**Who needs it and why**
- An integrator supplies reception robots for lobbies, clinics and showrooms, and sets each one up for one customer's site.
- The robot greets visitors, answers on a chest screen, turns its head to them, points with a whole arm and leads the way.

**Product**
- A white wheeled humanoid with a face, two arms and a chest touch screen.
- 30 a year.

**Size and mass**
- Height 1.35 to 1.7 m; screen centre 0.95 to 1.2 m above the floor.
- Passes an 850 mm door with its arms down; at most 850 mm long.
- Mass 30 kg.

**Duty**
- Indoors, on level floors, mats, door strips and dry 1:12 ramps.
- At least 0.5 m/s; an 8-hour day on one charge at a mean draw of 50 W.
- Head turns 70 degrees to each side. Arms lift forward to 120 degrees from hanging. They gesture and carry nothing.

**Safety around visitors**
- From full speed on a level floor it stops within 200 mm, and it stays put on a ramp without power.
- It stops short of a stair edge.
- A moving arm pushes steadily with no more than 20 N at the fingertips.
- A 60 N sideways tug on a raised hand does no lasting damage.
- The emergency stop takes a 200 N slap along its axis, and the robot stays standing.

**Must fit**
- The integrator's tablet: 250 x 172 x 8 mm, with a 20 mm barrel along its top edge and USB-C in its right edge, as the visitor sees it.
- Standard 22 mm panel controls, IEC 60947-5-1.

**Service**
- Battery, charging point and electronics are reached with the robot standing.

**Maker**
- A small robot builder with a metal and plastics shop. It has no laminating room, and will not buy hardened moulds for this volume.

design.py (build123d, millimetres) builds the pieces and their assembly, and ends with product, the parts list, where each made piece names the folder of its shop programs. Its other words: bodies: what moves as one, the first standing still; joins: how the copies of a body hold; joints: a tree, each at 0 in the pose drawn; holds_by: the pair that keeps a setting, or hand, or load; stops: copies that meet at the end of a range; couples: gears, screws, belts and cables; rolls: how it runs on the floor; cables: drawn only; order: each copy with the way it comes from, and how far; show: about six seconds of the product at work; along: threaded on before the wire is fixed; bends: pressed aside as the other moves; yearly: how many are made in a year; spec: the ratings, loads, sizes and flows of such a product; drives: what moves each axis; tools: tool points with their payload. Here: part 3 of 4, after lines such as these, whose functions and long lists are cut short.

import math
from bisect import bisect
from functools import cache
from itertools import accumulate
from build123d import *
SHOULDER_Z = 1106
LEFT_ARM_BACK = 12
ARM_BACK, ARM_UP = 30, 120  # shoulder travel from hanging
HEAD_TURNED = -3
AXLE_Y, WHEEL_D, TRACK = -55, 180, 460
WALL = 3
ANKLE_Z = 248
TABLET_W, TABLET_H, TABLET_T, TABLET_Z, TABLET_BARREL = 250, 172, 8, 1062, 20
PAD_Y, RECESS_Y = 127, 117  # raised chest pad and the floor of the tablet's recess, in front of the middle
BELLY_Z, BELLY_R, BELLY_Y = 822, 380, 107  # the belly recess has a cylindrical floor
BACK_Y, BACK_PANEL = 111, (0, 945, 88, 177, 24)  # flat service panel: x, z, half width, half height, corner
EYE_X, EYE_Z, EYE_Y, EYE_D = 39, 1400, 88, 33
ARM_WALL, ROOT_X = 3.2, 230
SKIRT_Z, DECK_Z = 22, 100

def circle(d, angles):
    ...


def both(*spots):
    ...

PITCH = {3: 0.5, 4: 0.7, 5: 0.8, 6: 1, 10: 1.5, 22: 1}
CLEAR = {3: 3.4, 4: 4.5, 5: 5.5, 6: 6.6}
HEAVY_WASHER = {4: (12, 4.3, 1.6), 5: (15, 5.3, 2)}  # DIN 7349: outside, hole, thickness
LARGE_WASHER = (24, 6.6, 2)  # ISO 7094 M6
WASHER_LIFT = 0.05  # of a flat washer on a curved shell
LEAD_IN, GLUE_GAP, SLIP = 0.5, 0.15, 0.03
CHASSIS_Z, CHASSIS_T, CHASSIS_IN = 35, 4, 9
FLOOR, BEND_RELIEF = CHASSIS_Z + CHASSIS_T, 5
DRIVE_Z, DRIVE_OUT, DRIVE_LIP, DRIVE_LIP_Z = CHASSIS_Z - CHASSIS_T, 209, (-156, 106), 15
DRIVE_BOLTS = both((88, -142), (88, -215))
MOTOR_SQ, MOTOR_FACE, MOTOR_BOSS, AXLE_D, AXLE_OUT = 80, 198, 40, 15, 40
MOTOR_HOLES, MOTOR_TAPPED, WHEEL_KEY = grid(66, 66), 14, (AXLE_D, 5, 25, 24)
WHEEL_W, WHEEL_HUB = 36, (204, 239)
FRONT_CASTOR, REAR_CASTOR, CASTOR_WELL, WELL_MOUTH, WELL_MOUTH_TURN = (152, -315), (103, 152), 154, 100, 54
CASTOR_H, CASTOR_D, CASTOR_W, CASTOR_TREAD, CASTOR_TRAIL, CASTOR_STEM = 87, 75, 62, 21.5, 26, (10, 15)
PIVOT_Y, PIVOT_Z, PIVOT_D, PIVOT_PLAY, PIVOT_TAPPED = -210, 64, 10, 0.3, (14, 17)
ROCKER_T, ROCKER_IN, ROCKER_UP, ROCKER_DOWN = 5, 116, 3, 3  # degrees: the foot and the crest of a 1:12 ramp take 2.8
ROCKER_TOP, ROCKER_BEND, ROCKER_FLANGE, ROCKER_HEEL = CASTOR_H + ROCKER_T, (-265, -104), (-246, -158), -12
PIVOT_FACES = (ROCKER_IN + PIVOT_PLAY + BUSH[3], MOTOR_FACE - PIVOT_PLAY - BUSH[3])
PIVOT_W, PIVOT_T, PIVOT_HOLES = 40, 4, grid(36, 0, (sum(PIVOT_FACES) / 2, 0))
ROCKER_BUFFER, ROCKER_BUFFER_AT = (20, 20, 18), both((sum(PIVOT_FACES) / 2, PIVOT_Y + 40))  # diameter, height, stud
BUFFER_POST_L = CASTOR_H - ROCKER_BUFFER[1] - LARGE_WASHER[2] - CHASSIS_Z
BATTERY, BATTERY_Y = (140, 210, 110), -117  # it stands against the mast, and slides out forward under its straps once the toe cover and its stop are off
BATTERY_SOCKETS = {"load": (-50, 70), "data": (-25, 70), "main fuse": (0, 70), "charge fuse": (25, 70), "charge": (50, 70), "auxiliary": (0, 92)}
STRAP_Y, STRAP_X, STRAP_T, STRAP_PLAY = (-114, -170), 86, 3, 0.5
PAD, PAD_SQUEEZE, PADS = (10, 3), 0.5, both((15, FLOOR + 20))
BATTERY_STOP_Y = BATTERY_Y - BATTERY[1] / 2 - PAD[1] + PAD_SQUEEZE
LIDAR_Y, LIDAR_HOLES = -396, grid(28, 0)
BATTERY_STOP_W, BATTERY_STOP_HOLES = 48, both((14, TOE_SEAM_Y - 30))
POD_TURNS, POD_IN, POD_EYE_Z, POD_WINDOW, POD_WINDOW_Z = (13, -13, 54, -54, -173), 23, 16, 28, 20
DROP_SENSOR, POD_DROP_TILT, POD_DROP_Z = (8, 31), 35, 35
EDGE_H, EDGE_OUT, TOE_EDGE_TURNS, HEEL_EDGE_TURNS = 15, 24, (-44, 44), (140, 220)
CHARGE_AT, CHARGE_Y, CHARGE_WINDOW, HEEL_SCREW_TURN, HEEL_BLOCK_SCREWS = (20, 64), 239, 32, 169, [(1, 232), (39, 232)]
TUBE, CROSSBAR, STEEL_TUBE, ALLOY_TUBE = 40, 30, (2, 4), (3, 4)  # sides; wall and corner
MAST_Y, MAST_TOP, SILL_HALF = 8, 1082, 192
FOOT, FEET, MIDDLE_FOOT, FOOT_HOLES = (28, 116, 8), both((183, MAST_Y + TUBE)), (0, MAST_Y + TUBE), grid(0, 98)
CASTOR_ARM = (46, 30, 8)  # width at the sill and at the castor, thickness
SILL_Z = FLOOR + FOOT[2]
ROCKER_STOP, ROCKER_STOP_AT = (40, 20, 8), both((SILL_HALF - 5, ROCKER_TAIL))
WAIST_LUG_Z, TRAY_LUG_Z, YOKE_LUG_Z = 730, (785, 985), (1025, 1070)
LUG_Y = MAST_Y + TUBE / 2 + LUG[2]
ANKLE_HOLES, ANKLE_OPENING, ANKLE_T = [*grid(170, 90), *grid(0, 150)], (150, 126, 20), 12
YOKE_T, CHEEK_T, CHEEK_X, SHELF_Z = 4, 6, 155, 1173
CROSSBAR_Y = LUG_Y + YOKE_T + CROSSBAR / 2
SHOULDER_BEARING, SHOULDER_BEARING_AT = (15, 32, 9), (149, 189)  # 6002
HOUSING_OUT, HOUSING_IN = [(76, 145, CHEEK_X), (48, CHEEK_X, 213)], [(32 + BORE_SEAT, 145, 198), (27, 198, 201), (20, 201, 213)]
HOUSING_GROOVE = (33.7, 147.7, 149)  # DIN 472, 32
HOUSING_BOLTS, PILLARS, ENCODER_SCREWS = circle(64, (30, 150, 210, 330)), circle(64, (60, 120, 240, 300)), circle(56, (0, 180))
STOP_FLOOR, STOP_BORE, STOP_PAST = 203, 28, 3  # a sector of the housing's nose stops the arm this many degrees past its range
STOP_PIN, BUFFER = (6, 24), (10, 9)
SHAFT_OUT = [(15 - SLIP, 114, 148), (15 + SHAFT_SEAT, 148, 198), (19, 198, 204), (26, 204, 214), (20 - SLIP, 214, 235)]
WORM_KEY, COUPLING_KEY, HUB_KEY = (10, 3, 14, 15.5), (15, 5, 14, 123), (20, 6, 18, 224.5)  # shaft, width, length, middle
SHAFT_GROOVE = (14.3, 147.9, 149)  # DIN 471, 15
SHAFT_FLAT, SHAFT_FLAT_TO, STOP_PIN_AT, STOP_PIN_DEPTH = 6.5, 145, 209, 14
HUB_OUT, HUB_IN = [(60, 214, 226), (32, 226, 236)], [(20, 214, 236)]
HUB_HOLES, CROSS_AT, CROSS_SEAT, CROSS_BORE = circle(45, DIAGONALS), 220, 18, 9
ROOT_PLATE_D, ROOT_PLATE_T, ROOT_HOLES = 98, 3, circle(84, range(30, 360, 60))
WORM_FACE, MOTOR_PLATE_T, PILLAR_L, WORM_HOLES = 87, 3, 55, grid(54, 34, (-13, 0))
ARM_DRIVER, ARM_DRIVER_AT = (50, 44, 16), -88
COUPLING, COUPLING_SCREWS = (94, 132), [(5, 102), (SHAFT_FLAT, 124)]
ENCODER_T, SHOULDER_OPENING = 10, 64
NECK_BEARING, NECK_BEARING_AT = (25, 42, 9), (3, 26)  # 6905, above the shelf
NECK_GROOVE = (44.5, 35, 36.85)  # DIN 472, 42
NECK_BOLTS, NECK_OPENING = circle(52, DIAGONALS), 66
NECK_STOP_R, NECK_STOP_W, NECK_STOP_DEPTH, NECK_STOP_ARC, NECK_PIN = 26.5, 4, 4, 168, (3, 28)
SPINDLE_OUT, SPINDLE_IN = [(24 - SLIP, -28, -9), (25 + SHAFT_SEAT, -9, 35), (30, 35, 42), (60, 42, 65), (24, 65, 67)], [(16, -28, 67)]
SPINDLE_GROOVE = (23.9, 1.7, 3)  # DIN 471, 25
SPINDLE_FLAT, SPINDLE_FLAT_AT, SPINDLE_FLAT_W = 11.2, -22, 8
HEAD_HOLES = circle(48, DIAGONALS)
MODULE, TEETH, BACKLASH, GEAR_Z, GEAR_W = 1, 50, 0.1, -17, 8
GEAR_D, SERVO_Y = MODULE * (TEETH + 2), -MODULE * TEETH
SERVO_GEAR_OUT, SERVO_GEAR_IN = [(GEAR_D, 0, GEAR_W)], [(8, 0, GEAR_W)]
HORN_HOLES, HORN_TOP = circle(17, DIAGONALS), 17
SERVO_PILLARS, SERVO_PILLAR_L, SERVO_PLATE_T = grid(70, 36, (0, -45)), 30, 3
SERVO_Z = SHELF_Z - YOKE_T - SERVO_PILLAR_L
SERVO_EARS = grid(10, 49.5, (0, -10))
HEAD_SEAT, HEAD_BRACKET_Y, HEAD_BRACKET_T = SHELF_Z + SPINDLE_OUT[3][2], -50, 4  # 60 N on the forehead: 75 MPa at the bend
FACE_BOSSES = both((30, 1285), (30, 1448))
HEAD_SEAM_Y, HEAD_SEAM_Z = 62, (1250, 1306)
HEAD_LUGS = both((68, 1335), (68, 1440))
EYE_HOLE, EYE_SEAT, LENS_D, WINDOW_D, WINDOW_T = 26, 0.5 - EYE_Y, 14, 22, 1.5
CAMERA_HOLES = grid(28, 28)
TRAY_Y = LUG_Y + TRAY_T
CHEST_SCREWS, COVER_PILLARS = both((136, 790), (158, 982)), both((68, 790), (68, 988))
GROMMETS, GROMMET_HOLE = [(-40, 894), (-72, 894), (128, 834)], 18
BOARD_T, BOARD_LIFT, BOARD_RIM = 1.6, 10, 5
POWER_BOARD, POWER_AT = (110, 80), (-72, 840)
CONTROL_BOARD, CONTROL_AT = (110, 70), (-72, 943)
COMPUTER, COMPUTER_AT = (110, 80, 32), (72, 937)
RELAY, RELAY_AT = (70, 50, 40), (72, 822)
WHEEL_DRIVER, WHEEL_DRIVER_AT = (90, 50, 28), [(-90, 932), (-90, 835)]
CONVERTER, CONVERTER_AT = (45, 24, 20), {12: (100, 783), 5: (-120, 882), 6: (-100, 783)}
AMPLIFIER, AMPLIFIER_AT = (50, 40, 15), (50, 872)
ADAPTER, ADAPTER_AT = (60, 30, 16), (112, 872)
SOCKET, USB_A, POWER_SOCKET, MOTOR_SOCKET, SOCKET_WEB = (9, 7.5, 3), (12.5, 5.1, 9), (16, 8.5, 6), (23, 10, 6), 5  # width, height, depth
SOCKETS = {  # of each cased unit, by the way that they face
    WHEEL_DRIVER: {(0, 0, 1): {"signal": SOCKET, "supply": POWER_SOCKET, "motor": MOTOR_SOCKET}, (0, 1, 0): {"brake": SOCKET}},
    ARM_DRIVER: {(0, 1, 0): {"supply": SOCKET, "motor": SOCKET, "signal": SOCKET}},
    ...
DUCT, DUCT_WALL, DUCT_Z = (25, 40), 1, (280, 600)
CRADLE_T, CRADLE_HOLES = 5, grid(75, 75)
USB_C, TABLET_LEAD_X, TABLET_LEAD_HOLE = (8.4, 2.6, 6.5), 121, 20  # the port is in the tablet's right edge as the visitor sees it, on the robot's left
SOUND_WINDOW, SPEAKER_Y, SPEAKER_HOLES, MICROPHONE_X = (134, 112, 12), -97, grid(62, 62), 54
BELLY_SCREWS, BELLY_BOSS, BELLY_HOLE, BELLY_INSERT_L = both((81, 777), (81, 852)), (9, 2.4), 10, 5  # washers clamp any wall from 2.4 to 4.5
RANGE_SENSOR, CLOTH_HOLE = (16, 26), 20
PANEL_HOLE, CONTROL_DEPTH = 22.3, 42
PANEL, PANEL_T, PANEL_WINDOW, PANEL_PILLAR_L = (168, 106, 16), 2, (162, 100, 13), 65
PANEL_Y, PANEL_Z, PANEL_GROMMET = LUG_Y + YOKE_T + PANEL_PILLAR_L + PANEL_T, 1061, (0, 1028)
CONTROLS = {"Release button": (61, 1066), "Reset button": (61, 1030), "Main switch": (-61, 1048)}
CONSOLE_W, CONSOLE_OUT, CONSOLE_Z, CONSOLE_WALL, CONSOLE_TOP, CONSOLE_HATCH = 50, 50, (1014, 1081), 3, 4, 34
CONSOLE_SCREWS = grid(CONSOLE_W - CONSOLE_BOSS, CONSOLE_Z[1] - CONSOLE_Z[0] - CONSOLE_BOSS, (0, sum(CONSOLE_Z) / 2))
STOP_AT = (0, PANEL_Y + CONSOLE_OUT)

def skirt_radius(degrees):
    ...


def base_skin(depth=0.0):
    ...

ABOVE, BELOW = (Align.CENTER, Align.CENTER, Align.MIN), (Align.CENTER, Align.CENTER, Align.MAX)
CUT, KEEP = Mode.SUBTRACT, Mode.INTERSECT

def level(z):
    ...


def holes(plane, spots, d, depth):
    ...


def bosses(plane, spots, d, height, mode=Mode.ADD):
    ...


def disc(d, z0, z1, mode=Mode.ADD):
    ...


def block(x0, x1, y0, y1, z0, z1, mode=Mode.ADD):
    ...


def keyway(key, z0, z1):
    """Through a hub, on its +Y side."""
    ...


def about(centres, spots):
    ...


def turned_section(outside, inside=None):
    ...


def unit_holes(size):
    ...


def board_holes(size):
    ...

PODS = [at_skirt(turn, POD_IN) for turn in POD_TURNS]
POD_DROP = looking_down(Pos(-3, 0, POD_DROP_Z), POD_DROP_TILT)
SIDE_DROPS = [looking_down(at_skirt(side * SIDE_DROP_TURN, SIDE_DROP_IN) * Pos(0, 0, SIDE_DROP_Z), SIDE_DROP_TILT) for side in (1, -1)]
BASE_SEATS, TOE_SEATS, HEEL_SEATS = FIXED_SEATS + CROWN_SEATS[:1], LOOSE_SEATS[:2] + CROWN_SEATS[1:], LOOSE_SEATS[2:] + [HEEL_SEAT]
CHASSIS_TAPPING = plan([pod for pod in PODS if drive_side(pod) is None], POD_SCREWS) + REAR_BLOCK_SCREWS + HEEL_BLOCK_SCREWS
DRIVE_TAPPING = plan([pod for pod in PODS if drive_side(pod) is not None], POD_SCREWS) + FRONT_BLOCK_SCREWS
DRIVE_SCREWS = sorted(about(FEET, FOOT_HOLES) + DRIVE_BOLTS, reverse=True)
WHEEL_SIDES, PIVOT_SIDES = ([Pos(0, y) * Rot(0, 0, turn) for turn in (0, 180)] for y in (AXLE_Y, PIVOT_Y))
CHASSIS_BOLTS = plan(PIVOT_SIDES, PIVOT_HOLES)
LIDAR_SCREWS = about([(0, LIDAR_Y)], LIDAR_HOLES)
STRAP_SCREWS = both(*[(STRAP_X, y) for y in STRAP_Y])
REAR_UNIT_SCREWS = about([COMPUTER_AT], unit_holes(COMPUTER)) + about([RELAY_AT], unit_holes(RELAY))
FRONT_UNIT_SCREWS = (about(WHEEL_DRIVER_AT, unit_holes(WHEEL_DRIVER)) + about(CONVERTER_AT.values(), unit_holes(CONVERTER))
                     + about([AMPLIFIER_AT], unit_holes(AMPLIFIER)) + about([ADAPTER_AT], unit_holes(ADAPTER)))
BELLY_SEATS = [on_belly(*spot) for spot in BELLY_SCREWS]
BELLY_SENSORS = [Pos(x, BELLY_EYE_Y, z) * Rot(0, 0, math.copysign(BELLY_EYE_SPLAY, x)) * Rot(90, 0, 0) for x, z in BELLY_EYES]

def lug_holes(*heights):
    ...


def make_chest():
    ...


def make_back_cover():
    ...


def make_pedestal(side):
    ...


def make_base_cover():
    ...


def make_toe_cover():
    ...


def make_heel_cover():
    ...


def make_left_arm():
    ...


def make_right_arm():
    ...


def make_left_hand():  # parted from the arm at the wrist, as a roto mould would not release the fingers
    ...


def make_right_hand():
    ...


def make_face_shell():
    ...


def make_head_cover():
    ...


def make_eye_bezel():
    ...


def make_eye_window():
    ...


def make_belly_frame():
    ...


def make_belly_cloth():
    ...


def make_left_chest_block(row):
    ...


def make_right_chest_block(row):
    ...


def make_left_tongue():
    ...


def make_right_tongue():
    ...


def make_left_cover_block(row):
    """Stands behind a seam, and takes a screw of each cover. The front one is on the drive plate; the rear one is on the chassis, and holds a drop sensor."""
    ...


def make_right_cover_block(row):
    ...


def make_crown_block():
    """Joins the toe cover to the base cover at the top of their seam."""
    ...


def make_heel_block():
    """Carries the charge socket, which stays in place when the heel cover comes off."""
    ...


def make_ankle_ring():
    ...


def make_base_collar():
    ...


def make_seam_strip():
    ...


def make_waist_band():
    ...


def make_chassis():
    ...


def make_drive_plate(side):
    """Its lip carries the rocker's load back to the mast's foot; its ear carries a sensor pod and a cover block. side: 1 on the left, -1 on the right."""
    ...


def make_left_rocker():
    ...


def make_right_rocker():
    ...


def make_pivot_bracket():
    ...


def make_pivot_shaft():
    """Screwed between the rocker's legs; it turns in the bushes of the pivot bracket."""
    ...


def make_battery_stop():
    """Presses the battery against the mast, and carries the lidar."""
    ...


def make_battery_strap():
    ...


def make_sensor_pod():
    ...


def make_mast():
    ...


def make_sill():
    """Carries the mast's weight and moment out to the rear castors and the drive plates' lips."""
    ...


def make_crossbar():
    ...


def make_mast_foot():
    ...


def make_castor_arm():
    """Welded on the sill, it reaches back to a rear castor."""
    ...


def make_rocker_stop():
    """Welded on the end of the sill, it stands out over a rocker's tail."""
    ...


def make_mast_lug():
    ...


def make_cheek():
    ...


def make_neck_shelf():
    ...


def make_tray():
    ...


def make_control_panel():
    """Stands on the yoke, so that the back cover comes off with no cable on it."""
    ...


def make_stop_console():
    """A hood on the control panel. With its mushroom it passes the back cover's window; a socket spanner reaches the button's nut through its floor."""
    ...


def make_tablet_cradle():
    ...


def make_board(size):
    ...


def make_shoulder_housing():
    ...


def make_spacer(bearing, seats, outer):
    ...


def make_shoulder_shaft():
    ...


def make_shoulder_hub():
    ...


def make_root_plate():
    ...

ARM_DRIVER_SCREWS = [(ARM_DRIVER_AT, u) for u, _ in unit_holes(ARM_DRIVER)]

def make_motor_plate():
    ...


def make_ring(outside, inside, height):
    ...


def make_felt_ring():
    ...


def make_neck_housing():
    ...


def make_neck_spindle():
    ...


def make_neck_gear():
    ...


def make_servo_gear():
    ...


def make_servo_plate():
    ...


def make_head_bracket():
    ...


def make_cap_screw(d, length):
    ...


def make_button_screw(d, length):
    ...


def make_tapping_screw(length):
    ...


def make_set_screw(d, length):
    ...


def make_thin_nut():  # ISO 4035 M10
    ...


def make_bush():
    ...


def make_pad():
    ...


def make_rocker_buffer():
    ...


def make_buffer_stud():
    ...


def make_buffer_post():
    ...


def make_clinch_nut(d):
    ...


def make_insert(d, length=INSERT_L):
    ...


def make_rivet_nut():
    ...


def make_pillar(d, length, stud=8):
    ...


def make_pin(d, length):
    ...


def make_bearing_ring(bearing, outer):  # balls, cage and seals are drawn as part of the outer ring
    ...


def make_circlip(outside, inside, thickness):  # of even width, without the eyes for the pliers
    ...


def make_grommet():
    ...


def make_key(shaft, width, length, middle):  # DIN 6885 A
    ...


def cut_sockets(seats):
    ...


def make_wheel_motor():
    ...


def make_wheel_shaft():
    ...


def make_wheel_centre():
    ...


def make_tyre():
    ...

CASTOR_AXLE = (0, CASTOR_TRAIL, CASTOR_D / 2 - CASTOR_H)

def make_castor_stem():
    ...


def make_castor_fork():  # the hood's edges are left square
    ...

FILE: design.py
def make_castor_wheel():
    with BuildPart() as wheel:
        disc(CASTOR_D, CASTOR_W / 2 - CASTOR_TREAD + 0.3, CASTOR_W / 2)
        fillet(wheel.edges().filter_by(GeomType.CIRCLE), 2.5)
        disc(54, CASTOR_W / 2 - 1.5, CASTOR_W / 2, CUT)
        disc(18, CASTOR_W / 2 - 1.5, CASTOR_W / 2)
        disc(6.2, 0, CASTOR_W / 2 - 3.9, CUT)
    return wheel.part


def make_battery():
    with BuildPart() as battery:
        Box(*BATTERY, align=ABOVE)
        fillet(battery.edges(), 4)
        with Locations(*[(x, -BATTERY[1] / 2, z) for x, z in BATTERY_SOCKETS.values()]):
            Box(POWER_SOCKET[0], 2 * POWER_SOCKET[2], POWER_SOCKET[1], mode=CUT)
    return battery.part


def make_safety_edge(first, last):  # drawn solid
    with BuildPart() as edge:
        with BuildSketch(level(SKIRT_Z)):
            with BuildLine():
                bow = Spline(*[circle(2 * (skirt_radius(min(turn, 360 - turn)) + EDGE_OUT), [turn - 90])[0] for turn in range(first, last + 1, 4)])
                Polyline(bow @ 1, (0, 0), bow @ 0)
            make_face()
        extrude(amount=EDGE_H, dir=(0, 0, 1))
        fillet(edge.edges().filter_by(GeomType.BSPLINE), EDGE_H / 2 - 0.5)
        add(base_skin().moved(Pos(0, math.copysign(0.1, (bow @ 0).Y))), mode=CUT)
    return edge.part


def socket_seats(size):
    """The floor of each socket of a cased unit, with Z pointing out of it, and the socket's size."""
    seats = {}
    for way, sockets in SOCKETS[size].items():
        face = Plane((way[0] * size[0] / 2, way[1] * size[1] / 2, size[2] if way[2] else 0.75 * size[2] - 5), (0, 1, 0) if way[0] else (1, 0, 0), way)
        edge = -sum(socket[0] + SOCKET_WEB for socket in sockets.values()) / 2
        for name, socket in sockets.items():
            seats[name] = face.location * Pos(edge + (socket[0] + SOCKET_WEB) / 2, 0, -socket[2]), socket
            edge += socket[0] + SOCKET_WEB
    return seats


def make_unit(size, fins=0):
    """A cased electronic unit with keyed sockets, and two M3 holes in its underside."""
    with BuildPart() as unit:
        Box(*size, align=ABOVE)
        fillet(unit.edges().filter_by(Axis.Z), 2)
        if fins:
            with Locations((0, 0, size[2])):
                with GridLocations(7, 0, fins, 1):
                    Box(4, size[1], size[2] / 4, align=BELOW, mode=CUT)
        bosses(Plane.XY, unit_holes(size), 3, 8, CUT)
        cut_sockets(socket_seats(size))
    return unit.part


def make_cable_duct():
    with BuildPart() as duct:
        with BuildSketch():
            RectangleRounded(*DUCT, 1.5)
            offset(amount=-DUCT_WALL, mode=CUT)
        extrude(amount=DUCT_Z[1] - DUCT_Z[0])
    return duct.part


def make_lidar():
    with BuildPart() as lidar:
        Box(38, 38, 21, align=ABOVE)
        fillet(lidar.edges().filter_by(Axis.Z), 6)
        disc(35, 21, 34)
        bosses(Plane.XY, LIDAR_HOLES, 3, 8, CUT)
    return lidar.part


def make_barrel_sensor(d, length):
    with BuildPart() as sensor:
        disc(d + 3, 0, 1.5)
        disc(d, -length, 0)
    return sensor.part


def make_worm_motor():
    with BuildPart() as motor:
        block(-46, 20, -22, 22, -36, 0)
        fillet(motor.edges().filter_by(Axis.Z), 4)
        bosses(Plane.YZ.offset(-106), [(0, -18)], 35, 60)
        disc(16, 0, 2)
        disc(10.1, -30, 2, CUT)
        holes(Plane.XY, WORM_HOLES, 4, 8)
    return motor.part


def make_worm_shaft():
    with BuildPart() as shaft:
        revolve(turned_section([(10, -30, 24)]), Axis.Z)
        add(make_key(*WORM_KEY), mode=CUT)
    return shaft.part


def make_slip_coupling():
    low, high = COUPLING
    with BuildPart() as coupling:
        revolve(turned_section([(28, low, low + 13), (34, low + 13, high - 13), (30, high - 13, high)], [(10 + SLIP, low, low + 19), (15, low + 19, high)]), Axis.Z)
        keyway(WORM_KEY, low, low + 19)
        keyway(COUPLING_KEY, low + 19, high)
        bosses(Plane.YZ, [(0, z) for _, z in COUPLING_SCREWS], 5, 20, CUT)
    return coupling.part


def make_encoder_case():
    with BuildPart() as case:
        disc(44, -ENCODER_T, 0)
        with BuildSketch():
            SlotOverall(64, 9)
        extrude(amount=-3)
        disc(21.2, -ENCODER_T, 0, CUT)
        holes(Plane.XY, ENCODER_SCREWS, CLEAR[3], 3)
    return case.part


def make_encoder_rotor():
    with BuildPart() as rotor:
        disc(21, -ENCODER_T, -0.5)
        disc(15, -ENCODER_T, 0, CUT)
        block(SHAFT_FLAT + 0.02, 8, -4.5, 4.5, -ENCODER_T, -0.5)
    return rotor.part


def make_servo_case():
    with BuildPart() as case:
        block(-10, 10, -30.2, 10.2, -26.7, 10)
        block(-10, 10, -37.3, 17.3, 0, 2.5)
        fillet(case.edges().filter_by(Axis.Z), 1)
        holes(level(2.5), SERVO_EARS, 4, 2.5)
        disc(13, 10, 11.6)
        disc(6.1, 8, 11.6, CUT)
    return case.part


def make_servo_horn():
    with BuildPart() as horn:
        disc(5.9, 8, HORN_TOP - 4)
        disc(24, HORN_TOP - 4, HORN_TOP)
        disc(SERVO_GEAR_IN[0][0] - 0.1, HORN_TOP, HORN_TOP + 3)
        holes(level(HORN_TOP), HORN_HOLES, 3, 4)
    return horn.part


def make_camera():
    with BuildPart() as camera:
        Box(38, 38, 10, align=ABOVE)
        disc(18, 10, 20)
        disc(LENS_D, 20, 36)  # M12 lens
        bosses(Plane.XY, CAMERA_HOLES, 3, 8, CUT)
    return camera.part


SCREEN, SCREEN_DOWN, STAND_W = (214, 128), 11, 170
BARREL = (TABLET_H / 2 - TABLET_BARREL / 2, TABLET_BARREL / 2)
TABLET_PORT, TABLET_PLUG_L = Plane((TABLET_W / 2, 0, TABLET_T / 2), (0, 1, 0), (1, 0, 0)), 14


def make_tablet():
    with BuildPart() as tablet:
        with BuildSketch():
            with Locations((0, -TABLET_BARREL / 4)):
                RectangleRounded(TABLET_W, TABLET_H - TABLET_BARREL / 2, 6)
        extrude(amount=TABLET_T)
        chamfer(tablet.edges().group_by(Axis.Z)[-1], 1)
        bosses(Plane.YZ.offset(-TABLET_W / 2), [BARREL], TABLET_BARREL, TABLET_W)
        bosses(Plane.YZ.offset(-STAND_W / 2), [BARREL], TABLET_BARREL + 0.1, STAND_W, CUT)
        holes(level(TABLET_BARREL), [(STAND_W / 2 + 16, BARREL[0])], 10, 2.5)  # its own camera
        with Locations((0, -SCREEN_DOWN, TABLET_T)):
            Box(*SCREEN, 1, align=BELOW, mode=CUT)
        with BuildSketch(TABLET_PORT):  # USB-C
            SlotOverall(*USB_C[:2])
        extrude(amount=-USB_C[2], mode=CUT)
    return tablet.part


def make_tablet_plug():
    """It lies flat on the tablet's edge, and turns back into the chest."""
    with BuildPart() as angled:
        block(TABLET_W / 2, TABLET_W / 2 + 4, -5, 5, -TABLET_PLUG_L, TABLET_T - 1)
        fillet(angled.edges().filter_by(Axis.Z), 1)
        with BuildSketch(TABLET_PORT):
            SlotOverall(*USB_C[:2])
        extrude(amount=-USB_C[2])
    return angled.part


def make_tablet_screen():
    with BuildPart() as screen:
        with Locations((0, -SCREEN_DOWN, TABLET_T)):
            Box(*SCREEN, 1, align=BELOW)
    return screen.part


def make_tablet_stand():
    with BuildPart() as stand:
        bosses(Plane.YZ.offset(-STAND_W / 2), [BARREL], TABLET_BARREL, STAND_W)
    return stand.part


def make_speaker():
    with BuildPart() as speaker:
        with BuildSketch():
            RectangleRounded(78, 78, 8)
        extrude(amount=2)
        with Locations((0, 0, 2)):
            Cone(36, 20, 17, align=ABOVE)
        disc(50, 19, 34)
        block(-8, 8, 22, 35, 11, 14)  # terminal board
        Cone(33, 10, 13, align=ABOVE, mode=CUT)
        holes(level(2), SPEAKER_HOLES, 4, 2)
    return speaker.part


def make_panel_control(head_d, head_h):
    """A 22 mm panel part with its bezel; a negative head is a socket's mouth."""
    with BuildPart() as control:
        disc(29, 0, 3)
        chamfer(control.edges().sort_by(Axis.Z)[-1], 1)
        disc(22, -14, 0)
        disc(20, -CONTROL_DEPTH, -14)
        disc(head_d, *sorted((3, 3 + head_h)), Mode.ADD if head_h > 0 else CUT)
    return control.part


def make_stop_mushroom():
    with BuildPart() as mushroom:
        disc(40, 15, 27)
        fillet(mushroom.edges().sort_by(Axis.Z)[-1], 7)
    return mushroom.part


# ======== Where the copies stand

HERE, MIDDLE, OUTWARD = [Pos()], [(0, 0)], Rot(0, 90, 0)


def on_top(z, spots=MIDDLE):
    return [Pos(x, y, z) for x, y in spots]


def beneath(z, spots=MIDDLE):
    return [Pos(x, y, z) * Rot(180, 0, 0) for x, y in spots]


def before(y, spots):
    return [Pos(x, y, z) * Rot(90, 0, 0) for x, z in spots]

def behind(y, spots):
    return [Pos(x, y, z) * Rot(90, 180, 0) for x, z in spots]


def within(frames, places):
    return [frame * place for frame in frames for place in places]


AXLES = [side * Pos(0, 0, WHEEL_D / 2) * OUTWARD for side in WHEEL_SIDES]
PIVOTS = [side * Pos(0, 0, PIVOT_Z) * OUTWARD for side in PIVOT_SIDES]
CASTORS = on_top(CASTOR_H, both(FRONT_CASTOR, REAR_CASTOR))
COVER_SEATS = BASE_SEATS + TOE_SEATS + HEEL_SEATS
ARMS = [Pos(0, 0, SHOULDER_Z) * Rot(back, 0, 0) for back in (LEFT_ARM_BACK, 0)]
SIDEWAYS = [Plane((0, 0, 0), (0, 0, 1), (side, 0, 0)).location for side in (1, -1)]
SHOULDERS = within(on_top(SHOULDER_Z), SIDEWAYS)
SHAFTS = [arm * Rot((ARM_UP - ARM_BACK) / 2, 0, 0) * side for arm, side in zip(ARMS, SIDEWAYS)]  # the stop pin points up in the middle of the range
HOUSING_FACE = HOUSING_OUT[0][1]
LOOK = [Rot(0, 0, HEAD_TURNED)]
NECK = Pos(0, 0, SHELF_Z)
SPINDLE = NECK * LOOK[0]
SERVO = Pos(0, SERVO_Y, SERVO_Z)
HORN = SERVO * Rot(0, 0, 180 / TEETH - HEAD_TURNED)
TABLET_AT = before(-RECESS_Y - CRADLE_T, [(0, TABLET_Z)])
BOARD_Y = LUG_Y + BOARD_LIFT + BOARD_T
BOARD_SCREWS = about([POWER_AT], board_holes(POWER_BOARD)) + about([CONTROL_AT], board_holes(CONTROL_BOARD))

PLACES = {
    # Base
    "Chassis": HERE,
    "Left drive plate": HERE,
    "Right drive plate": HERE,
    "Drive plate nut": on_top(FLOOR, DRIVE_BOLTS),
    "Drive plate screw": beneath(DRIVE_Z, DRIVE_SCREWS),
    "Chassis nut": beneath(DRIVE_Z, CHASSIS_BOLTS),
    "Buffer post": on_top(CHASSIS_Z, ROCKER_BUFFER_AT),
    "Buffer post screw": beneath(DRIVE_Z, ROCKER_BUFFER_AT),
    "Buffer washer": on_top(CHASSIS_Z + BUFFER_POST_L, ROCKER_BUFFER_AT),
    "Buffer stud": on_top(CASTOR_H - ROCKER_BUFFER[1], ROCKER_BUFFER_AT),
    "Rocker buffer": on_top(CASTOR_H - ROCKER_BUFFER[1], ROCKER_BUFFER_AT),
    "Pivot bracket": PIVOT_SIDES,
    "Pivot bush": within(PIVOTS, beneath(PIVOT_FACES[0]) + on_top(PIVOT_FACES[1])),
    "Pivot shaft": PIVOTS,
    "Pivot screw": within(PIVOTS, beneath(ROCKER_IN - ROCKER_T) + on_top(MOTOR_FACE + ROCKER_T)),
    "Left rocker": HERE,
    "Right rocker": HERE,
    "Wheel motor": within(AXLES, on_top(MOTOR_FACE)),
    "Wheel shaft": within(AXLES, on_top(MOTOR_FACE)),
    "Wheel motor screw": within(AXLES, on_top(MOTOR_FACE + ROCKER_T, MOTOR_HOLES)),
    "Wheel key": within(AXLES, on_top(MOTOR_FACE)),
    "Wheel centre": AXLES,
    "Tyre": AXLES,
    "Wheel washer": within(AXLES, on_top(WHEEL_HUB[1])),
    "Wheel screw": within(AXLES, on_top(WHEEL_HUB[1] + 2)),
    "Chassis screw": on_top(CHASSIS_Z + PIVOT_T, CHASSIS_BOLTS),
    "Castor stem": CASTORS,
    "Castor fork": CASTORS,
    "Castor wheel": within(CASTORS, [Pos(*CASTOR_AXLE) * Rot(0, turn, 0) for turn in (90, -90)]),
    "Castor nut": on_top(ROCKER_TOP, both(FRONT_CASTOR)) + on_top(CASTOR_H + CASTOR_ARM[2], both(REAR_CASTOR)),
    "Battery": on_top(FLOOR, [(0, BATTERY_Y)]),
    "Battery strap": on_top(FLOOR, [(0, y) for y in STRAP_Y]),
    "Strap nut": beneath(CHASSIS_Z, STRAP_SCREWS),
    "Strap screw": on_top(FLOOR + STRAP_T, STRAP_SCREWS),
    "Battery stop": HERE,
    "Battery pad": before(BATTERY_STOP_Y, PADS),
    "Battery stop nut": beneath(CHASSIS_Z, BATTERY_STOP_HOLES),
    "Battery stop screw": on_top(FLOOR + STRAP_T, BATTERY_STOP_HOLES),
    "Lidar": on_top(FLOOR + STRAP_T, [(0, LIDAR_Y)]),
    "Base unit screw": beneath(FLOOR, LIDAR_SCREWS),
    "Sensor pod": PODS,
    "Ultrasonic sensor": within(PODS, [Pos(0, 0, POD_EYE_Z) * OUTWARD]) + BELLY_SENSORS,
    "Drop sensor": within(PODS, [POD_DROP]) + SIDE_DROPS,
    "Pod screw": beneath(CHASSIS_Z, CHASSIS_TAPPING) + beneath(DRIVE_Z, DRIVE_TAPPING),
    # Mast and pedestal
    "Mast foot": on_top(FLOOR, [*FEET, MIDDLE_FOOT]),
    "Castor arm": CASTORS[2:],
    "Rocker stop": on_top(SILL_Z + TUBE, ROCKER_STOP_AT),
    "Sill": [Pos(-SILL_HALF, MAST_Y + TUBE, SILL_Z + TUBE / 2) * OUTWARD],
    "Mast": on_top(SILL_Z, [(0, MAST_Y)]),
    "Mast lug": before(LUG_Y, [(0, z) for z in (WAIST_LUG_Z, *TRAY_LUG_Z, *YOKE_LUG_Z)]),
    "Cable duct": on_top(DUCT_Z[0], [(-(TUBE + DUCT[0]) / 2, MAST_Y)]),
    "Foot screw": beneath(CHASSIS_Z, about([MIDDLE_FOOT], FOOT_HOLES)),
    "Base cover": HERE,
    "Toe cover": HERE,
    "Heel cover": HERE,
    "Safety edge": HERE,
    "Heel edge": HERE,
    "Crown block": HERE,
    "Heel block": HERE,
    "Front left cover block": HERE,
    "Front right cover block": HERE,
    "Rear left cover block": HERE,
    "Rear right cover block": HERE,
    "Cover insert": within(COVER_SEATS, on_top(-WALL - 0.2)),
    "Cover washer": within(COVER_SEATS, on_top(WASHER_LIFT)),
    "Base cover screw": within(COVER_SEATS, on_top(WASHER_LIFT + HEAVY_WASHER[4][2])),
    "Base collar": HERE,
    "Ankle ring": HERE,
    "Ankle insert": beneath(ANKLE_Z, ANKLE_HOLES),
    "Ankle screw": beneath(ANKLE_Z - ANKLE_T, ANKLE_HOLES),
    "Pedestal front": HERE,
    "Pedestal back": HERE,
    "Seam strip": [Rot(0, 0, turn) for turn in (0, 180)],
    "Waist band": HERE,
    "Waist washer": behind(LUG_Y + 6, lug_holes(WAIST_LUG_Z)),
    "Waist screw": behind(LUG_Y + 8, lug_holes(WAIST_LUG_Z)),
    # Yoke and shoulders
    "Crossbar": [Pos(-CHEEK_X, CROSSBAR_Y, SHOULDER_Z) * OUTWARD],
    "Cheek": [Pos(x, 0, SHOULDER_Z) * Plane.YZ.location for x in (CHEEK_X, -CHEEK_X - CHEEK_T)],
    "Neck shelf": HERE,
    "Yoke pillar": behind(LUG_Y + YOKE_T, lug_holes(*YOKE_LUG_Z)),
    "Shoulder housing": SHOULDERS,
    "Housing screw": within(SHOULDERS, on_top(CHEEK_X + CHEEK_T, HOUSING_BOLTS)),
    "Felt ring": within(SHOULDERS, beneath(HOUSING_IN[1][2])),
    "Shoulder outer ring": within(SHOULDERS, [Pos(0, 0, z) for z in SHOULDER_BEARING_AT]),
    "Shoulder inner ring": within(SHOULDERS, [Pos(0, 0, z) for z in SHOULDER_BEARING_AT]),
    "Shoulder spacer": within(SHOULDERS, beneath(SHOULDER_BEARING_AT[1])),
    "Shaft spacer": within(SHOULDERS, beneath(SHOULDER_BEARING_AT[1])),
    "Housing circlip": within(SHOULDERS, beneath(HOUSING_GROOVE[2])),
    "Shoulder shaft": SHAFTS,
    "Shaft circlip": within(SHAFTS, beneath(SHAFT_GROOVE[2])),
    "Stop pin": within(SHAFTS, [Pos(SHAFT_OUT[3][0] / 2 - STOP_PIN_DEPTH, 0, STOP_PIN_AT) * OUTWARD]),
    "Buffer": within(SHAFTS, [Pos(STOP_BORE / 2, 0, STOP_PIN_AT) * OUTWARD]),
    "Worm key": within(SHAFTS, on_top(WORM_FACE)),
    "Coupling key": SHAFTS,
    "Hub key": SHAFTS,
    "Encoder case": within(SHOULDERS, on_top(HOUSING_FACE)),
    "Encoder rotor": within(SHAFTS, on_top(HOUSING_FACE)),
    "Encoder screw": within(SHOULDERS, beneath(HOUSING_FACE - 3, ENCODER_SCREWS)),
    "Slip coupling": SHAFTS,
    "Coupling screw": within(SHAFTS, [Pos(flat + 8, 0, z) * OUTWARD for flat, z in COUPLING_SCREWS]),
    "Motor pillar": within(SHOULDERS, beneath(HOUSING_FACE, PILLARS)),
    "Motor plate": within(SHOULDERS, on_top(WORM_FACE)),
    "Motor plate screw": within(SHOULDERS, beneath(WORM_FACE, PILLARS)),
    "Shoulder motor": within(SHOULDERS, on_top(WORM_FACE)),
    "Shoulder motor shaft": within(SHAFTS, on_top(WORM_FACE)),
    "Shoulder motor screw": within(SHOULDERS, on_top(WORM_FACE + MOTOR_PLATE_T, WORM_HOLES)),
    "Shoulder driver": within(SHOULDERS, [Pos(ARM_DRIVER_AT, 0, WORM_FACE + MOTOR_PLATE_T) * Rot(0, 0, 90)]),
    "Shoulder driver screw": within(SHOULDERS, beneath(WORM_FACE, ARM_DRIVER_SCREWS)),
    # Arms
    "Shoulder hub": SHAFTS,
    "Cross screw": within(SHAFTS, [Pos(CROSS_SEAT, 0, CROSS_AT) * OUTWARD]),
    "Root plate": within(SHAFTS, on_top(HUB_OUT[0][2])),
    "Hub screw": within(SHAFTS, on_top(HUB_OUT[0][2] + ROOT_PLATE_T, HUB_HOLES)),
    "Root screw": within(SHAFTS, beneath(HUB_OUT[0][2], ROOT_HOLES)),
    "Rivet nut": within(SHAFTS, beneath(ROOT_X, ROOT_HOLES)),
    "Left arm": ARMS[:1],
    "Right arm": ARMS[1:],
    "Left hand": ARMS[:1],
    "Right hand": ARMS[1:],
    # Neck
    "Neck housing": [NECK],
    "Neck housing screw": beneath(SHELF_Z - YOKE_T, NECK_BOLTS),
    "Neck outer ring": [NECK * Pos(0, 0, z) for z in NECK_BEARING_AT],
    "Neck inner ring": [NECK * Pos(0, 0, z) for z in NECK_BEARING_AT],
    "Neck spacer": within([NECK], beneath(NECK_BEARING_AT[1])),
    "Spindle spacer": within([NECK], beneath(NECK_BEARING_AT[1])),
    "Neck circlip": within([NECK], on_top(NECK_GROOVE[1])),
    "Neck spindle": [SPINDLE],
    "Spindle circlip": within([SPINDLE], beneath(SPINDLE_GROOVE[2])),
    "Neck stop pin": within([SPINDLE], beneath(SPINDLE_OUT[3][2], [(0, NECK_STOP_R)])),
    "Neck gear": [SPINDLE],
    "Gear set screw": [SPINDLE * Pos(SPINDLE_FLAT + 8, 0, SPINDLE_FLAT_AT) * OUTWARD],
    "Servo pillar": beneath(SHELF_Z - YOKE_T, SERVO_PILLARS),
    "Servo plate": on_top(SERVO_Z - SERVO_PLATE_T),
    "Servo plate screw": beneath(SERVO_Z - SERVO_PLATE_T, SERVO_PILLARS),
    "Neck servo": [SERVO],
    "Servo horn": [HORN],
    "Servo screw": within([SERVO], on_top(2.5, SERVO_EARS)),
    "Servo gear": within([HORN], on_top(HORN_TOP)),
    "Servo gear screw": within([HORN], on_top(HORN_TOP + GEAR_W, HORN_HOLES)),
    # Head
    "Head bracket": LOOK,
    "Head bracket screw": within(LOOK, on_top(HEAD_SEAT + HEAD_BRACKET_T, HEAD_HOLES)),
    "Camera": within(LOOK, before(HEAD_BRACKET_Y, [(-EYE_X, EYE_Z)])),
    "Camera screw": within(LOOK, behind(HEAD_BRACKET_Y + HEAD_BRACKET_T, about([(-EYE_X, EYE_Z)], CAMERA_HOLES))),
    "Face shell": LOOK,
    "Face insert": within(LOOK, behind(HEAD_BRACKET_Y, FACE_BOSSES) + behind(HEAD_SEAM_Y, HEAD_LUGS)),
    "Face screw": within(LOOK, behind(HEAD_BRACKET_Y + HEAD_BRACKET_T, FACE_BOSSES)),
    "Eye bezel": within(LOOK, before(EYE_SEAT, both((EYE_X, EYE_Z)))),
    "Eye window": within(LOOK, before(EYE_SEAT - 3 + WINDOW_T, both((EYE_X, EYE_Z)))),
    "Dummy lens": within(LOOK, before(EYE_SEAT + 15.5, [(EYE_X, EYE_Z)])),
    "Head cover": LOOK,
    "Head cover screw": within(LOOK, behind(HEAD_SEAM_Y + 3, HEAD_LUGS)),
    # Electronics tray
    "Tray": HERE,
    "Tray screw": behind(TRAY_Y, lug_holes(*TRAY_LUG_Z)),
    "Tray nut": before(LUG_Y, COVER_PILLARS),
    "Cover pillar": behind(TRAY_Y, COVER_PILLARS),
    "Grommet": behind(LUG_Y, GROMMETS) + behind(PANEL_Y - PANEL_T, [PANEL_GROMMET]),
    "Board standoff": behind(LUG_Y, BOARD_SCREWS),
    "Power board": behind(LUG_Y + BOARD_LIFT, [POWER_AT]),
    "Controller board": behind(LUG_Y + BOARD_LIFT, [CONTROL_AT]),
    "Board screw": behind(BOARD_Y, BOARD_SCREWS),
    "Computer": behind(TRAY_Y, [COMPUTER_AT]),
    "Stop relay": behind(TRAY_Y, [RELAY_AT]),
    "Computer converter": before(LUG_Y, [CONVERTER_AT[12]]),
    "Logic converter": before(LUG_Y, [CONVERTER_AT[5]]),
    "Servo converter": before(LUG_Y, [CONVERTER_AT[6]]),
    "Amplifier": before(LUG_Y, [AMPLIFIER_AT]),
    "Wheel driver": before(LUG_Y, WHEEL_DRIVER_AT),
    "Tablet adapter": before(LUG_Y, [ADAPTER_AT]),
    "Tray unit screw": before(LUG_Y, REAR_UNIT_SCREWS) + behind(TRAY_Y, FRONT_UNIT_SCREWS),
    # Chest and back
    "Chest": HERE,
    "Lower left chest block": HERE,
    "Lower right chest block": HERE,
    "Upper left chest block": HERE,
    "Upper right chest block": HERE,
    "Left tongue": HERE,
    "Right tongue": HERE,
    "Chest insert": behind(LUG_Y, CHEST_SCREWS),
    "Chest washer": behind(TRAY_Y, CHEST_SCREWS),
    "Chest screw": behind(TRAY_Y + HEAVY_WASHER[5][2], CHEST_SCREWS),
    "Tablet cradle": before(-RECESS_Y, [(0, TABLET_Z)]),
    "Cradle washer": behind(WALL - RECESS_Y, about([(0, TABLET_Z)], CRADLE_HOLES)),
    "Cradle screw": behind(WALL + 1 - RECESS_Y, about([(0, TABLET_Z)], CRADLE_HOLES)),
    "Tablet": TABLET_AT,
    "Tablet screen": TABLET_AT,
    "Tablet stand": TABLET_AT,
    "Tablet plug": TABLET_AT,
    "Belly frame": HERE,
    "Belly cloth": HERE,
    "Belly insert": within(BELLY_SEATS, on_top(BELLY_BOSS[1])),
    "Belly washer": within(BELLY_SEATS, on_top(WALL + WASHER_LIFT)),
    "Belly screw": within(BELLY_SEATS, on_top(WALL + WASHER_LIFT + 1.25)),
    "Speaker": behind(SPEAKER_Y, [(0, BELLY_Z)]),
    "Speaker screw": behind(SPEAKER_Y + 2, about([(0, BELLY_Z)], SPEAKER_HOLES)),
    "Microphone": behind(SPEAKER_Y - 5, [(MICROPHONE_X, BELLY_Z)]),
    "Back cover": HERE,
    "Back cover screw": behind(BACK_Y, COVER_PILLARS),
    "Control panel": before(PANEL_Y, [(0, PANEL_Z)]),
    "Panel screw": behind(PANEL_Y, lug_holes(*YOKE_LUG_Z)),
    "Stop console": HERE,
    "Console insert": before(PANEL_Y, CONSOLE_SCREWS),
    "Console screw": before(PANEL_Y - PANEL_T, CONSOLE_SCREWS),
    "Stop button": on_top(CONSOLE_Z[1], [STOP_AT]),
    "Stop mushroom": on_top(CONSOLE_Z[1], [STOP_AT]),
    "Release button": behind(PANEL_Y, [CONTROLS["Release button"]]),
    "Reset button": behind(PANEL_Y, [CONTROLS["Reset button"]]),
    "Main switch": behind(PANEL_Y, [CONTROLS["Main switch"]]),
    "Charge socket": behind(CHARGE_Y, [CHARGE_AT]),
    "Panel nut": before(PANEL_Y - PANEL_T, CONTROLS.values()) + before(CHARGE_Y - 4, [CHARGE_AT]) + beneath(CONSOLE_Z[1] - CONSOLE_TOP, [STOP_AT]),
}


def copies(name, piece):
    return [place * piece for place in PLACES[name]]


if __name__ == "__main__":
    assembly = Compound(children=[
        *copies("Chassis", make_chassis()),  # Chassis
        *copies("Left drive plate", make_drive_plate(1)),  # Left drive plate
        *copies("Right drive plate", make_drive_plate(-1)),  # Right drive plate
        *copies("Drive plate nut", make_clinch_nut(6)),  # Drive plate nut
        *copies("Drive plate screw", make_cap_screw(6, 16)),  # Drive plate screw
        *copies("Chassis nut", make_clinch_nut(6)),  # Chassis nut
        *copies("Buffer post", make_buffer_post()),  # Buffer post
        *copies("Buffer post screw", make_cap_screw(6, 12)),  # Buffer post screw
        *copies("Buffer washer", make_ring(*LARGE_WASHER)),  # Buffer washer
        *copies("Buffer stud", make_buffer_stud()),  # Buffer stud
        *copies("Rocker buffer", make_rocker_buffer()),  # Rocker buffer
        *copies("Pivot bracket", make_pivot_bracket()),  # Pivot bracket
        *copies("Pivot bush", make_bush()),  # Pivot bush
        *copies("Pivot shaft", make_pivot_shaft()),  # Pivot shaft
        *copies("Pivot screw", make_button_screw(6, 16)),  # Pivot screw
        *copies("Left rocker", make_left_rocker()),  # Left rocker
        *copies("Right rocker", make_right_rocker()),  # Right rocker
        *copies("Wheel motor", make_wheel_motor()),  # Wheel motor
        *copies("Wheel shaft", make_wheel_shaft()),  # Wheel shaft
        *copies("Wheel motor screw", make_cap_screw(6, 16)),  # Wheel motor screw
        *copies("Wheel key", make_key(*WHEEL_KEY)),  # Wheel key
        *copies("Wheel centre", make_wheel_centre()),  # Wheel centre
        *copies("Tyre", make_tyre()),  # Tyre
        *copies("Wheel washer", make_ring(*LARGE_WASHER)),  # Wheel washer
        *copies("Wheel screw", make_cap_screw(6, 16)),  # Wheel screw
        *copies("Chassis screw", make_cap_screw(6, 16)),  # Chassis screw
        *copies("Castor stem", make_castor_stem()),  # Castor stem
        *copies("Castor fork", make_castor_fork()),  # Castor fork
        *copies("Castor wheel", make_castor_wheel()),  # Castor wheel
        *copies("Castor nut", make_thin_nut()),  # Castor nut
        *copies("Battery", make_battery()),  # Battery
        *copies("Battery strap", make_battery_strap()),  # Battery strap
        *copies("Strap nut", make_clinch_nut(4)),  # Strap nut
        *copies("Strap screw", make_cap_screw(4, 10)),  # Strap screw
        *copies("Battery stop", make_battery_stop()),  # Battery stop
        *copies("Battery pad", make_pad()),  # Battery pad
        *copies("Battery stop nut", make_clinch_nut(5)),  # Battery stop nut
        *copies("Battery stop screw", make_cap_screw(5, 12)),  # Battery stop screw
        *copies("Lidar", make_lidar()),  # Lidar
        *copies("Base unit screw", make_cap_screw(3, 10)),  # Base unit screw
        *copies("Sensor pod", make_sensor_pod()),  # Sensor pod
        *copies("Ultrasonic sensor", make_barrel_sensor(*RANGE_SENSOR)),  # Ultrasonic sensor
        *copies("Drop sensor", make_barrel_sensor(*DROP_SENSOR)),  # Drop sensor
        *copies("Pod screw", make_tapping_screw(13)),  # Pod screw
        *copies("Mast foot", make_mast_foot()),  # Mast foot
        *copies("Castor arm", make_castor_arm()),  # Castor arm
        *copies("Rocker stop", make_rocker_stop()),  # Rocker stop
        *copies("Sill", make_sill()),  # Sill
        *copies("Mast", make_mast()),  # Mast
        *copies("Mast lug", make_mast_lug()),  # Mast lug
        *copies("Cable duct", make_cable_duct()),  # Cable duct
        *copies("Foot screw", make_cap_screw(6, 12)),  # Foot screw
        *copies("Base cover", make_base_cover()),  # Base cover
        *copies("Toe cover", make_toe_cover()),  # Toe cover
        *copies("Heel cover", make_heel_cover()),  # Heel cover
        *copies("Safety edge", make_safety_edge(*TOE_EDGE_TURNS)),  # Safety edge
        *copies("Heel edge", make_safety_edge(*HEEL_EDGE_TURNS)),  # Heel edge
        *copies("Crown block", make_crown_block()),  # Crown block
        *copies("Heel block", make_heel_block()),  # Heel block
        *copies("Front left cover block", make_left_cover_block(0)),  # Front left cover block
        *copies("Front right cover block", make_right_cover_block(0)),  # Front right cover block
        *copies("Rear left cover block", make_left_cover_block(1)),  # Rear left cover block
        *copies("Rear right cover block", make_right_cover_block(1)),  # Rear right cover block
        *copies("Cover insert", make_insert(4)),  # Cover insert
        *copies("Cover washer", make_ring(*HEAVY_WASHER[4])),  # Cover washer
        *copies("Base cover screw", make_button_screw(4, 12)),  # Base cover screw
        *copies("Base collar", make_base_collar()),  # Base collar
        *copies("Ankle ring", make_ankle_ring()),  # Ankle ring
        *copies("Ankle insert", make_insert(5)),  # Ankle insert
        *copies("Ankle screw", make_button_screw(5, 20)),  # Ankle screw
        *copies("Pedestal front", make_pedestal(-1)),  # Pedestal front
        *copies("Pedestal back", make_pedestal(1)),  # Pedestal back
        *copies("Seam strip", make_seam_strip()),  # Seam strip
        *copies("Waist band", make_waist_band()),  # Waist band
        *copies("Waist washer", make_ring(*LARGE_WASHER)),  # Waist washer
        *copies("Waist screw", make_cap_screw(6, 16)),  # Waist screw
        *copies("Crossbar", make_crossbar()),  # Crossbar
        *copies("Cheek", make_cheek()),  # Cheek
        *copies("Neck shelf", make_neck_shelf()),  # Neck shelf
        *copies("Yoke pillar", make_pillar(6, PANEL_PILLAR_L, 12)),  # Yoke pillar
        *copies("Shoulder housing", make_shoulder_housing()),  # Shoulder housing
        *copies("Housing screw", make_cap_screw(6, 16)),  # Housing screw
        *copies("Felt ring", make_felt_ring()),  # Felt ring
        *copies("Shoulder outer ring", make_bearing_ring(SHOULDER_BEARING, True)),  # Shoulder outer ring
        *copies("Shoulder inner ring", make_bearing_ring(SHOULDER_BEARING, False)),  # Shoulder inner ring
        *copies("Shoulder spacer", make_spacer(SHOULDER_BEARING, SHOULDER_BEARING_AT, True)),  # Shoulder spacer
        *copies("Shaft spacer", make_spacer(SHOULDER_BEARING, SHOULDER_BEARING_AT, False)),  # Shaft spacer
        *copies("Housing circlip", make_circlip(HOUSING_GROOVE[0], 27.5, 1.2)),  # Housing circlip
        *copies("Shoulder shaft", make_shoulder_shaft()),  # Shoulder shaft
        *copies("Shaft circlip", make_circlip(18.7, SHAFT_GROOVE[0], 1)),  # Shaft circlip
        *copies("Stop pin", make_pin(*STOP_PIN)),  # Stop pin
        *copies("Buffer", make_ring(BUFFER[0], STOP_PIN[0], BUFFER[1])),  # Buffer
        *copies("Worm key", make_key(*WORM_KEY)),  # Worm key
        *copies("Coupling key", make_key(*COUPLING_KEY)),  # Coupling key
        *copies("Hub key", make_key(*HUB_KEY)),  # Hub key
        *copies("Encoder case", make_encoder_case()),  # Encoder case
        *copies("Encoder rotor", make_encoder_rotor()),  # Encoder rotor
        *copies("Encoder screw", make_cap_screw(3, 10)),  # Encoder screw
        *copies("Slip coupling", make_slip_coupling()),  # Slip coupling
        *copies("Coupling screw", make_set_screw(5, 8)),  # Coupling screw
        *copies("Motor pillar", make_pillar(5, PILLAR_L)),  # Motor pillar
        *copies("Motor plate", make_motor_plate()),  # Motor plate
        *copies("Motor plate screw", make_cap_screw(5, 12)),  # Motor plate screw
        *copies("Shoulder motor", make_worm_motor()),  # Shoulder motor
        *copies("Shoulder motor shaft", make_worm_shaft()),  # Shoulder motor shaft
        *copies("Shoulder motor screw", make_cap_screw(4, 10)),  # Shoulder motor screw
        *copies("Shoulder driver", make_unit(ARM_DRIVER, 5)),  # Shoulder driver
        *copies("Shoulder driver screw", make_cap_screw(3, 8)),  # Shoulder driver screw
        *copies("Shoulder hub", make_shoulder_hub()),  # Shoulder hub
        *copies("Cross screw", make_cap_screw(5, 25)),  # Cross screw
        *copies("Root plate", make_root_plate()),  # Root plate
        *copies("Hub screw", make_cap_screw(5, 12)),  # Hub screw
        *copies("Root screw", make_button_screw(4, 16)),  # Root screw
        *copies("Rivet nut", make_rivet_nut()),  # Rivet nut
        *copies("Left arm", make_left_arm()),  # Left arm
        *copies("Right arm", make_right_arm()),  # Right arm
        *copies("Left hand", make_left_hand()),  # Left hand
        *copies("Right hand", make_right_hand()),  # Right hand
        *copies("Neck housing", make_neck_housing()),  # Neck housing
        *copies("Neck housing screw", make_button_screw(5, 12)),  # Neck housing screw
        *copies("Neck outer ring", make_bearing_ring(NECK_BEARING, True)),  # Neck outer ring
        *copies("Neck inner ring", make_bearing_ring(NECK_BEARING, False)),  # Neck inner ring
        *copies("Neck spacer", make_spacer(NECK_BEARING, NECK_BEARING_AT, True)),  # Neck spacer
        *copies("Spindle spacer", make_spacer(NECK_BEARING, NECK_BEARING_AT, False)),  # Spindle spacer
        *copies("Neck circlip", make_circlip(NECK_GROOVE[0], 36.5, 1.75)),  # Neck circlip
        *copies("Neck spindle", make_neck_spindle()),  # Neck spindle
        *copies("Spindle circlip", make_circlip(29.9, SPINDLE_GROOVE[0], 1.2)),  # Spindle circlip
        *copies("Neck stop pin", make_pin(*NECK_PIN)),  # Neck stop pin
        *copies("Neck gear", make_neck_gear()),  # Neck gear
        *copies("Gear set screw", make_set_screw(5, 8)),  # Gear set screw
        *copies("Servo pillar", make_pillar(4, SERVO_PILLAR_L)),  # Servo pillar
        *copies("Servo plate", make_servo_plate()),  # Servo plate
        *copies("Servo plate screw", make_cap_screw(4, 10)),  # Servo plate screw
        *copies("Neck servo", make_servo_case()),  # Neck servo
        *copies("Servo horn", make_servo_horn()),  # Servo horn
        *copies("Servo screw", make_cap_screw(3, 6)),  # Servo screw
        *copies("Servo gear", make_servo_gear()),  # Servo gear
        *copies("Servo gear screw", make_cap_screw(3, 12)),  # Servo gear screw
        *copies("Head bracket", make_head_bracket()),  # Head bracket
        *copies("Head bracket screw", make_cap_screw(4, 12)),  # Head bracket screw
        *copies("Camera", make_camera()),  # Camera
        *copies("Camera screw", make_cap_screw(3, 10)),  # Camera screw
        *copies("Face shell", make_face_shell()),  # Face shell
        *copies("Face insert", make_insert(4)),  # Face insert
        *copies("Face screw", make_cap_screw(4, 12)),  # Face screw
        *copies("Eye bezel", make_eye_bezel()),  # Eye bezel
        *copies("Eye window", make_eye_window()),  # Eye window
        *copies("Dummy lens", make_pin(LENS_D + 0.2, 14)),  # Dummy lens

        *copies("Head cover", make_head_cover()),  # Head cover
        *copies("Head cover screw", make_cap_screw(4, 10)),  # Head cover screw
        *copies("Tray", make_tray()),  # Tray
        *copies("Tray screw", make_cap_screw(6, 10)),  # Tray screw
        *copies("Tray nut", make_clinch_nut(4)),  # Tray nut
        *copies("Cover pillar", make_pillar(4, BACK_Y - WALL - TRAY_Y)),  # Cover pillar
        *copies("Grommet", make_grommet()),  # Grommet
        *copies("Board standoff", make_ring(4.2, 3, BOARD_LIFT)),  # Board standoff
        *copies("Power board", make_board(POWER_BOARD)),  # Power board
        *copies("Controller board", make_board(CONTROL_BOARD)),  # Controller board
        *copies("Board screw", make_cap_screw(3, 6)),  # Board screw
        *copies("Computer", make_unit(COMPUTER, 13)),  # Computer
        *copies("Stop relay", make_unit(RELAY)),  # Stop relay
        *copies("Computer converter", make_unit(CONVERTER)),  # Computer converter
        *copies("Logic converter", make_unit(CONVERTER)),  # Logic converter
        *copies("Servo converter", make_unit(CONVERTER)),  # Servo converter
        *copies("Amplifier", make_unit(AMPLIFIER)),  # Amplifier
        *copies("Wheel driver", make_unit(WHEEL_DRIVER)),  # Wheel driver
        *copies("Tablet adapter", make_unit(ADAPTER)),  # Tablet adapter
        *copies("Tray unit screw", make_cap_screw(3, 8)),  # Tray unit screw
        *copies("Chest", make_chest()),  # Chest
        *copies("Lower left chest block", make_left_chest_block(0)),  # Lower left chest block
        *copies("Lower right chest block", make_right_chest_block(0)),  # Lower right chest block
        *copies("Upper left chest block", make_left_chest_block(1)),  # Upper left chest block
        *copies("Upper right chest block", make_right_chest_block(1)),  # Upper right chest block
        *copies("Left tongue", make_left_tongue()),  # Left tongue
        *copies("Right tongue", make_right_tongue()),  # Right tongue
        *copies("Chest insert", make_insert(5)),  # Chest insert
        *copies("Chest washer", make_ring(*HEAVY_WASHER[5])),  # Chest washer
        *copies("Chest screw", make_cap_screw(5, 12)),  # Chest screw
        *copies("Tablet cradle", make_tablet_cradle()),  # Tablet cradle
        *copies("Cradle washer", make_ring(12, 4.3, 1)),  # Cradle washer
        *copies("Cradle screw", make_button_screw(4, 8)),  # Cradle screw
        *copies("Tablet", make_tablet()),  # Tablet
        *copies("Tablet screen", make_tablet_screen()),  # Tablet screen
        *copies("Tablet stand", make_tablet_stand()),  # Tablet stand
        *copies("Tablet plug", make_tablet_plug()),  # Tablet plug
        *copies("Belly frame", make_belly_frame()),  # Belly frame
        *copies("Belly cloth", make_belly_cloth()),  # Belly cloth
        *copies("Belly insert", make_insert(4, BELLY_INSERT_L)),  # Belly insert
        *copies("Belly washer", make_ring(15, 4.3, 1.25)),  # Belly washer
        *copies("Belly screw", make_button_screw(4, 6)),  # Belly screw
        *copies("Speaker", make_speaker()),  # Speaker
        *copies("Speaker screw", make_tapping_screw(9.5)),  # Speaker screw
        *copies("Microphone", make_pin(9.7, 6.7)),  # Microphone
        *copies("Back cover", make_back_cover()),  # Back cover
        *copies("Back cover screw", make_button_screw(4, 12)),  # Back cover screw
        *copies("Control panel", make_control_panel()),  # Control panel
        *copies("Panel screw", make_button_screw(6, 10)),  # Panel screw
        *copies("Stop console", make_stop_console()),  # Stop console
        *copies("Console insert", make_insert(4)),  # Console insert
        *copies("Console screw", make_cap_screw(4, 10)),  # Console screw
        *copies("Stop button", make_panel_control(18, 12)),  # Stop button
        *copies("Stop mushroom", make_stop_mushroom()),  # Stop mushroom
        *copies("Release button", make_panel_control(18, 2)),  # Release button
        *copies("Reset button", make_panel_control(18, 2)),  # Reset button
        *copies("Main switch", make_panel_control(20, 4)),  # Main switch
        *copies("Charge socket", make_panel_control(15, -10)),  # Charge socket
        *copies("Panel nut", make_ring(28, 22, 5)),  # Panel nut
    ])


# ======== Pieces

SHEET, BAR, STEEL = "aluminium 5052-H32", "aluminium 6061-T6", "mild steel S235"
WHITE, NYLON, FRAME_PAINT, SMOKED = "white paint", "light grey plastic", "dark grey paint", "#343a48 plastic"
WHEEL_MOTOR = "brushless gear motor 24 V 60 W, 3000 rpm, 0.19 N m, gearbox 50:1, 80 mm square, Hall encoder, spring-applied brake 0.06 N m with varistor, plugged leads"
RUBBER_BUFFER = "rubber buffer 20 x 20, 55 Shore A, with stud M6 x 18"
WORM_MOTOR = "worm gear motor 24 V 20 W, 400:1, 8 rpm, 7 N m, 66 x 44, shaft 10 mm"
NECK_SERVO = "hobby servo standard, digital, 6 V, 180 deg, 2 N m, with aluminium disc horn"
WHEEL = "drive wheel 180 x 36, rubber on aluminium, bore 15 with keyway"
CASTOR = "twin-wheel stem castor, wheels 75, 87 high, thread M10 x 15, for 75 kg"
ENCODER = "hollow-shaft absolute magnetic encoder 44 x 10, bore 15, 14 bit, PWM, 5 V"
NECK_BEARING_NAME = "ball bearing 6905-2RS, 25 x 42 x 9"
TABLET = "10 inch touch tablet with barrel stand, USB 5 V 8 W"
STOP_BUTTON = "emergency stop button 22 mm, 40 mm head, compact body, 2 NC"


def thread(d, start, end, male=False):
    return {"male": male, "d": d, "pitch": PITCH[d], "from": start, "to": end}


def tapped(d, spots, z0, z1, male=False):
    return [thread(d, (x, y, z0), (x, y, z1), male) for x, y in spots]


def made(material, finish="aluminium"):
    return {"material": material, "finish": finish}


def unit(name, material, finish, grams, threads=()):
    return {"bought": name, "material": material, "finish": finish, "grams": grams, **({"threads": threads} if threads else {})}


def cased(name, size, grams, finish="black anodised aluminium"):
    return unit(name, "aluminium", finish, grams, tapped(3, unit_holes(size), 0, 8))


def circlip(name, grams):
    return {**unit(name, "spring steel", "blackened steel", grams), "flexible": True}


def pillar(d, length, grams, stud=8):
    return unit(f"hexagon standoff M{d} x {length}, male-female", "zinc steel", "zinc steel", grams, tapped(d, MIDDLE, 0, -stud, True) + tapped(d, MIDDLE, length, length - 12))


def parallel_key(key, grams):
    return unit(f"parallel key DIN 6885 A {key[1]} x {key[1]} x {key[2]}", "steel C45", "steel", grams)


def hard_pin(size, grams):
    return unit(f"hardened dowel pin ISO 8734 {size[0]} m6 x {size[1]}", "bearing steel 100Cr6", "steel", grams)


def control(name, finish):
    return unit(name, "PA6", finish, 30, tapped(22, MIDDLE, 0, -14, True))


PIECES = {
    # Base
    "Chassis": made(SHEET),
    "Left drive plate": made(SHEET),
    "Right drive plate": made(SHEET),
    "Drive plate nut": {"bought": "CLINCH M6"},
    "Drive plate screw": {"bought": "ISO4762 M6x16"},
    "Chassis nut": {"bought": "CLINCH M6"},
    "Buffer post": unit(f"hexagon standoff M6 x {BUFFER_POST_L}, tapped through", "zinc steel", "zinc steel", 15, tapped(6, MIDDLE, 0, BUFFER_POST_L)),
    "Buffer post screw": {"bought": "ISO4762 M6x12"},
    "Buffer washer": unit("large washer ISO 7094 M6", "zinc steel", "zinc steel", 6.5),
    "Buffer stud": unit(RUBBER_BUFFER, "zinc steel", "zinc steel", 8.6, tapped(6, MIDDLE, 0, -ROCKER_BUFFER[2], True)),
    "Rocker buffer": unit(RUBBER_BUFFER, "rubber NR", "black rubber", 6.3),
    "Pivot bracket": made(SHEET),
    "Pivot bush": unit("flanged plain bush 10 x 12 x 7, flange 18, plastic", "PA6", "dark grey plastic", 0.6),
    "Pivot shaft": made("steel C45", "blackened steel"),
    "Pivot screw": {"bought": "ISO7380 M6x16"},
    "Left rocker": made(SHEET),
    "Right rocker": made(SHEET),
    "Wheel motor": unit(WHEEL_MOTOR, "aluminium", "dark grey paint", 1720, tapped(6, MOTOR_HOLES, 0, -MOTOR_TAPPED)),
    "Wheel shaft": unit(WHEEL_MOTOR, "steel C45", "steel", 100, tapped(6, MIDDLE, AXLE_OUT, AXLE_OUT - 16)),
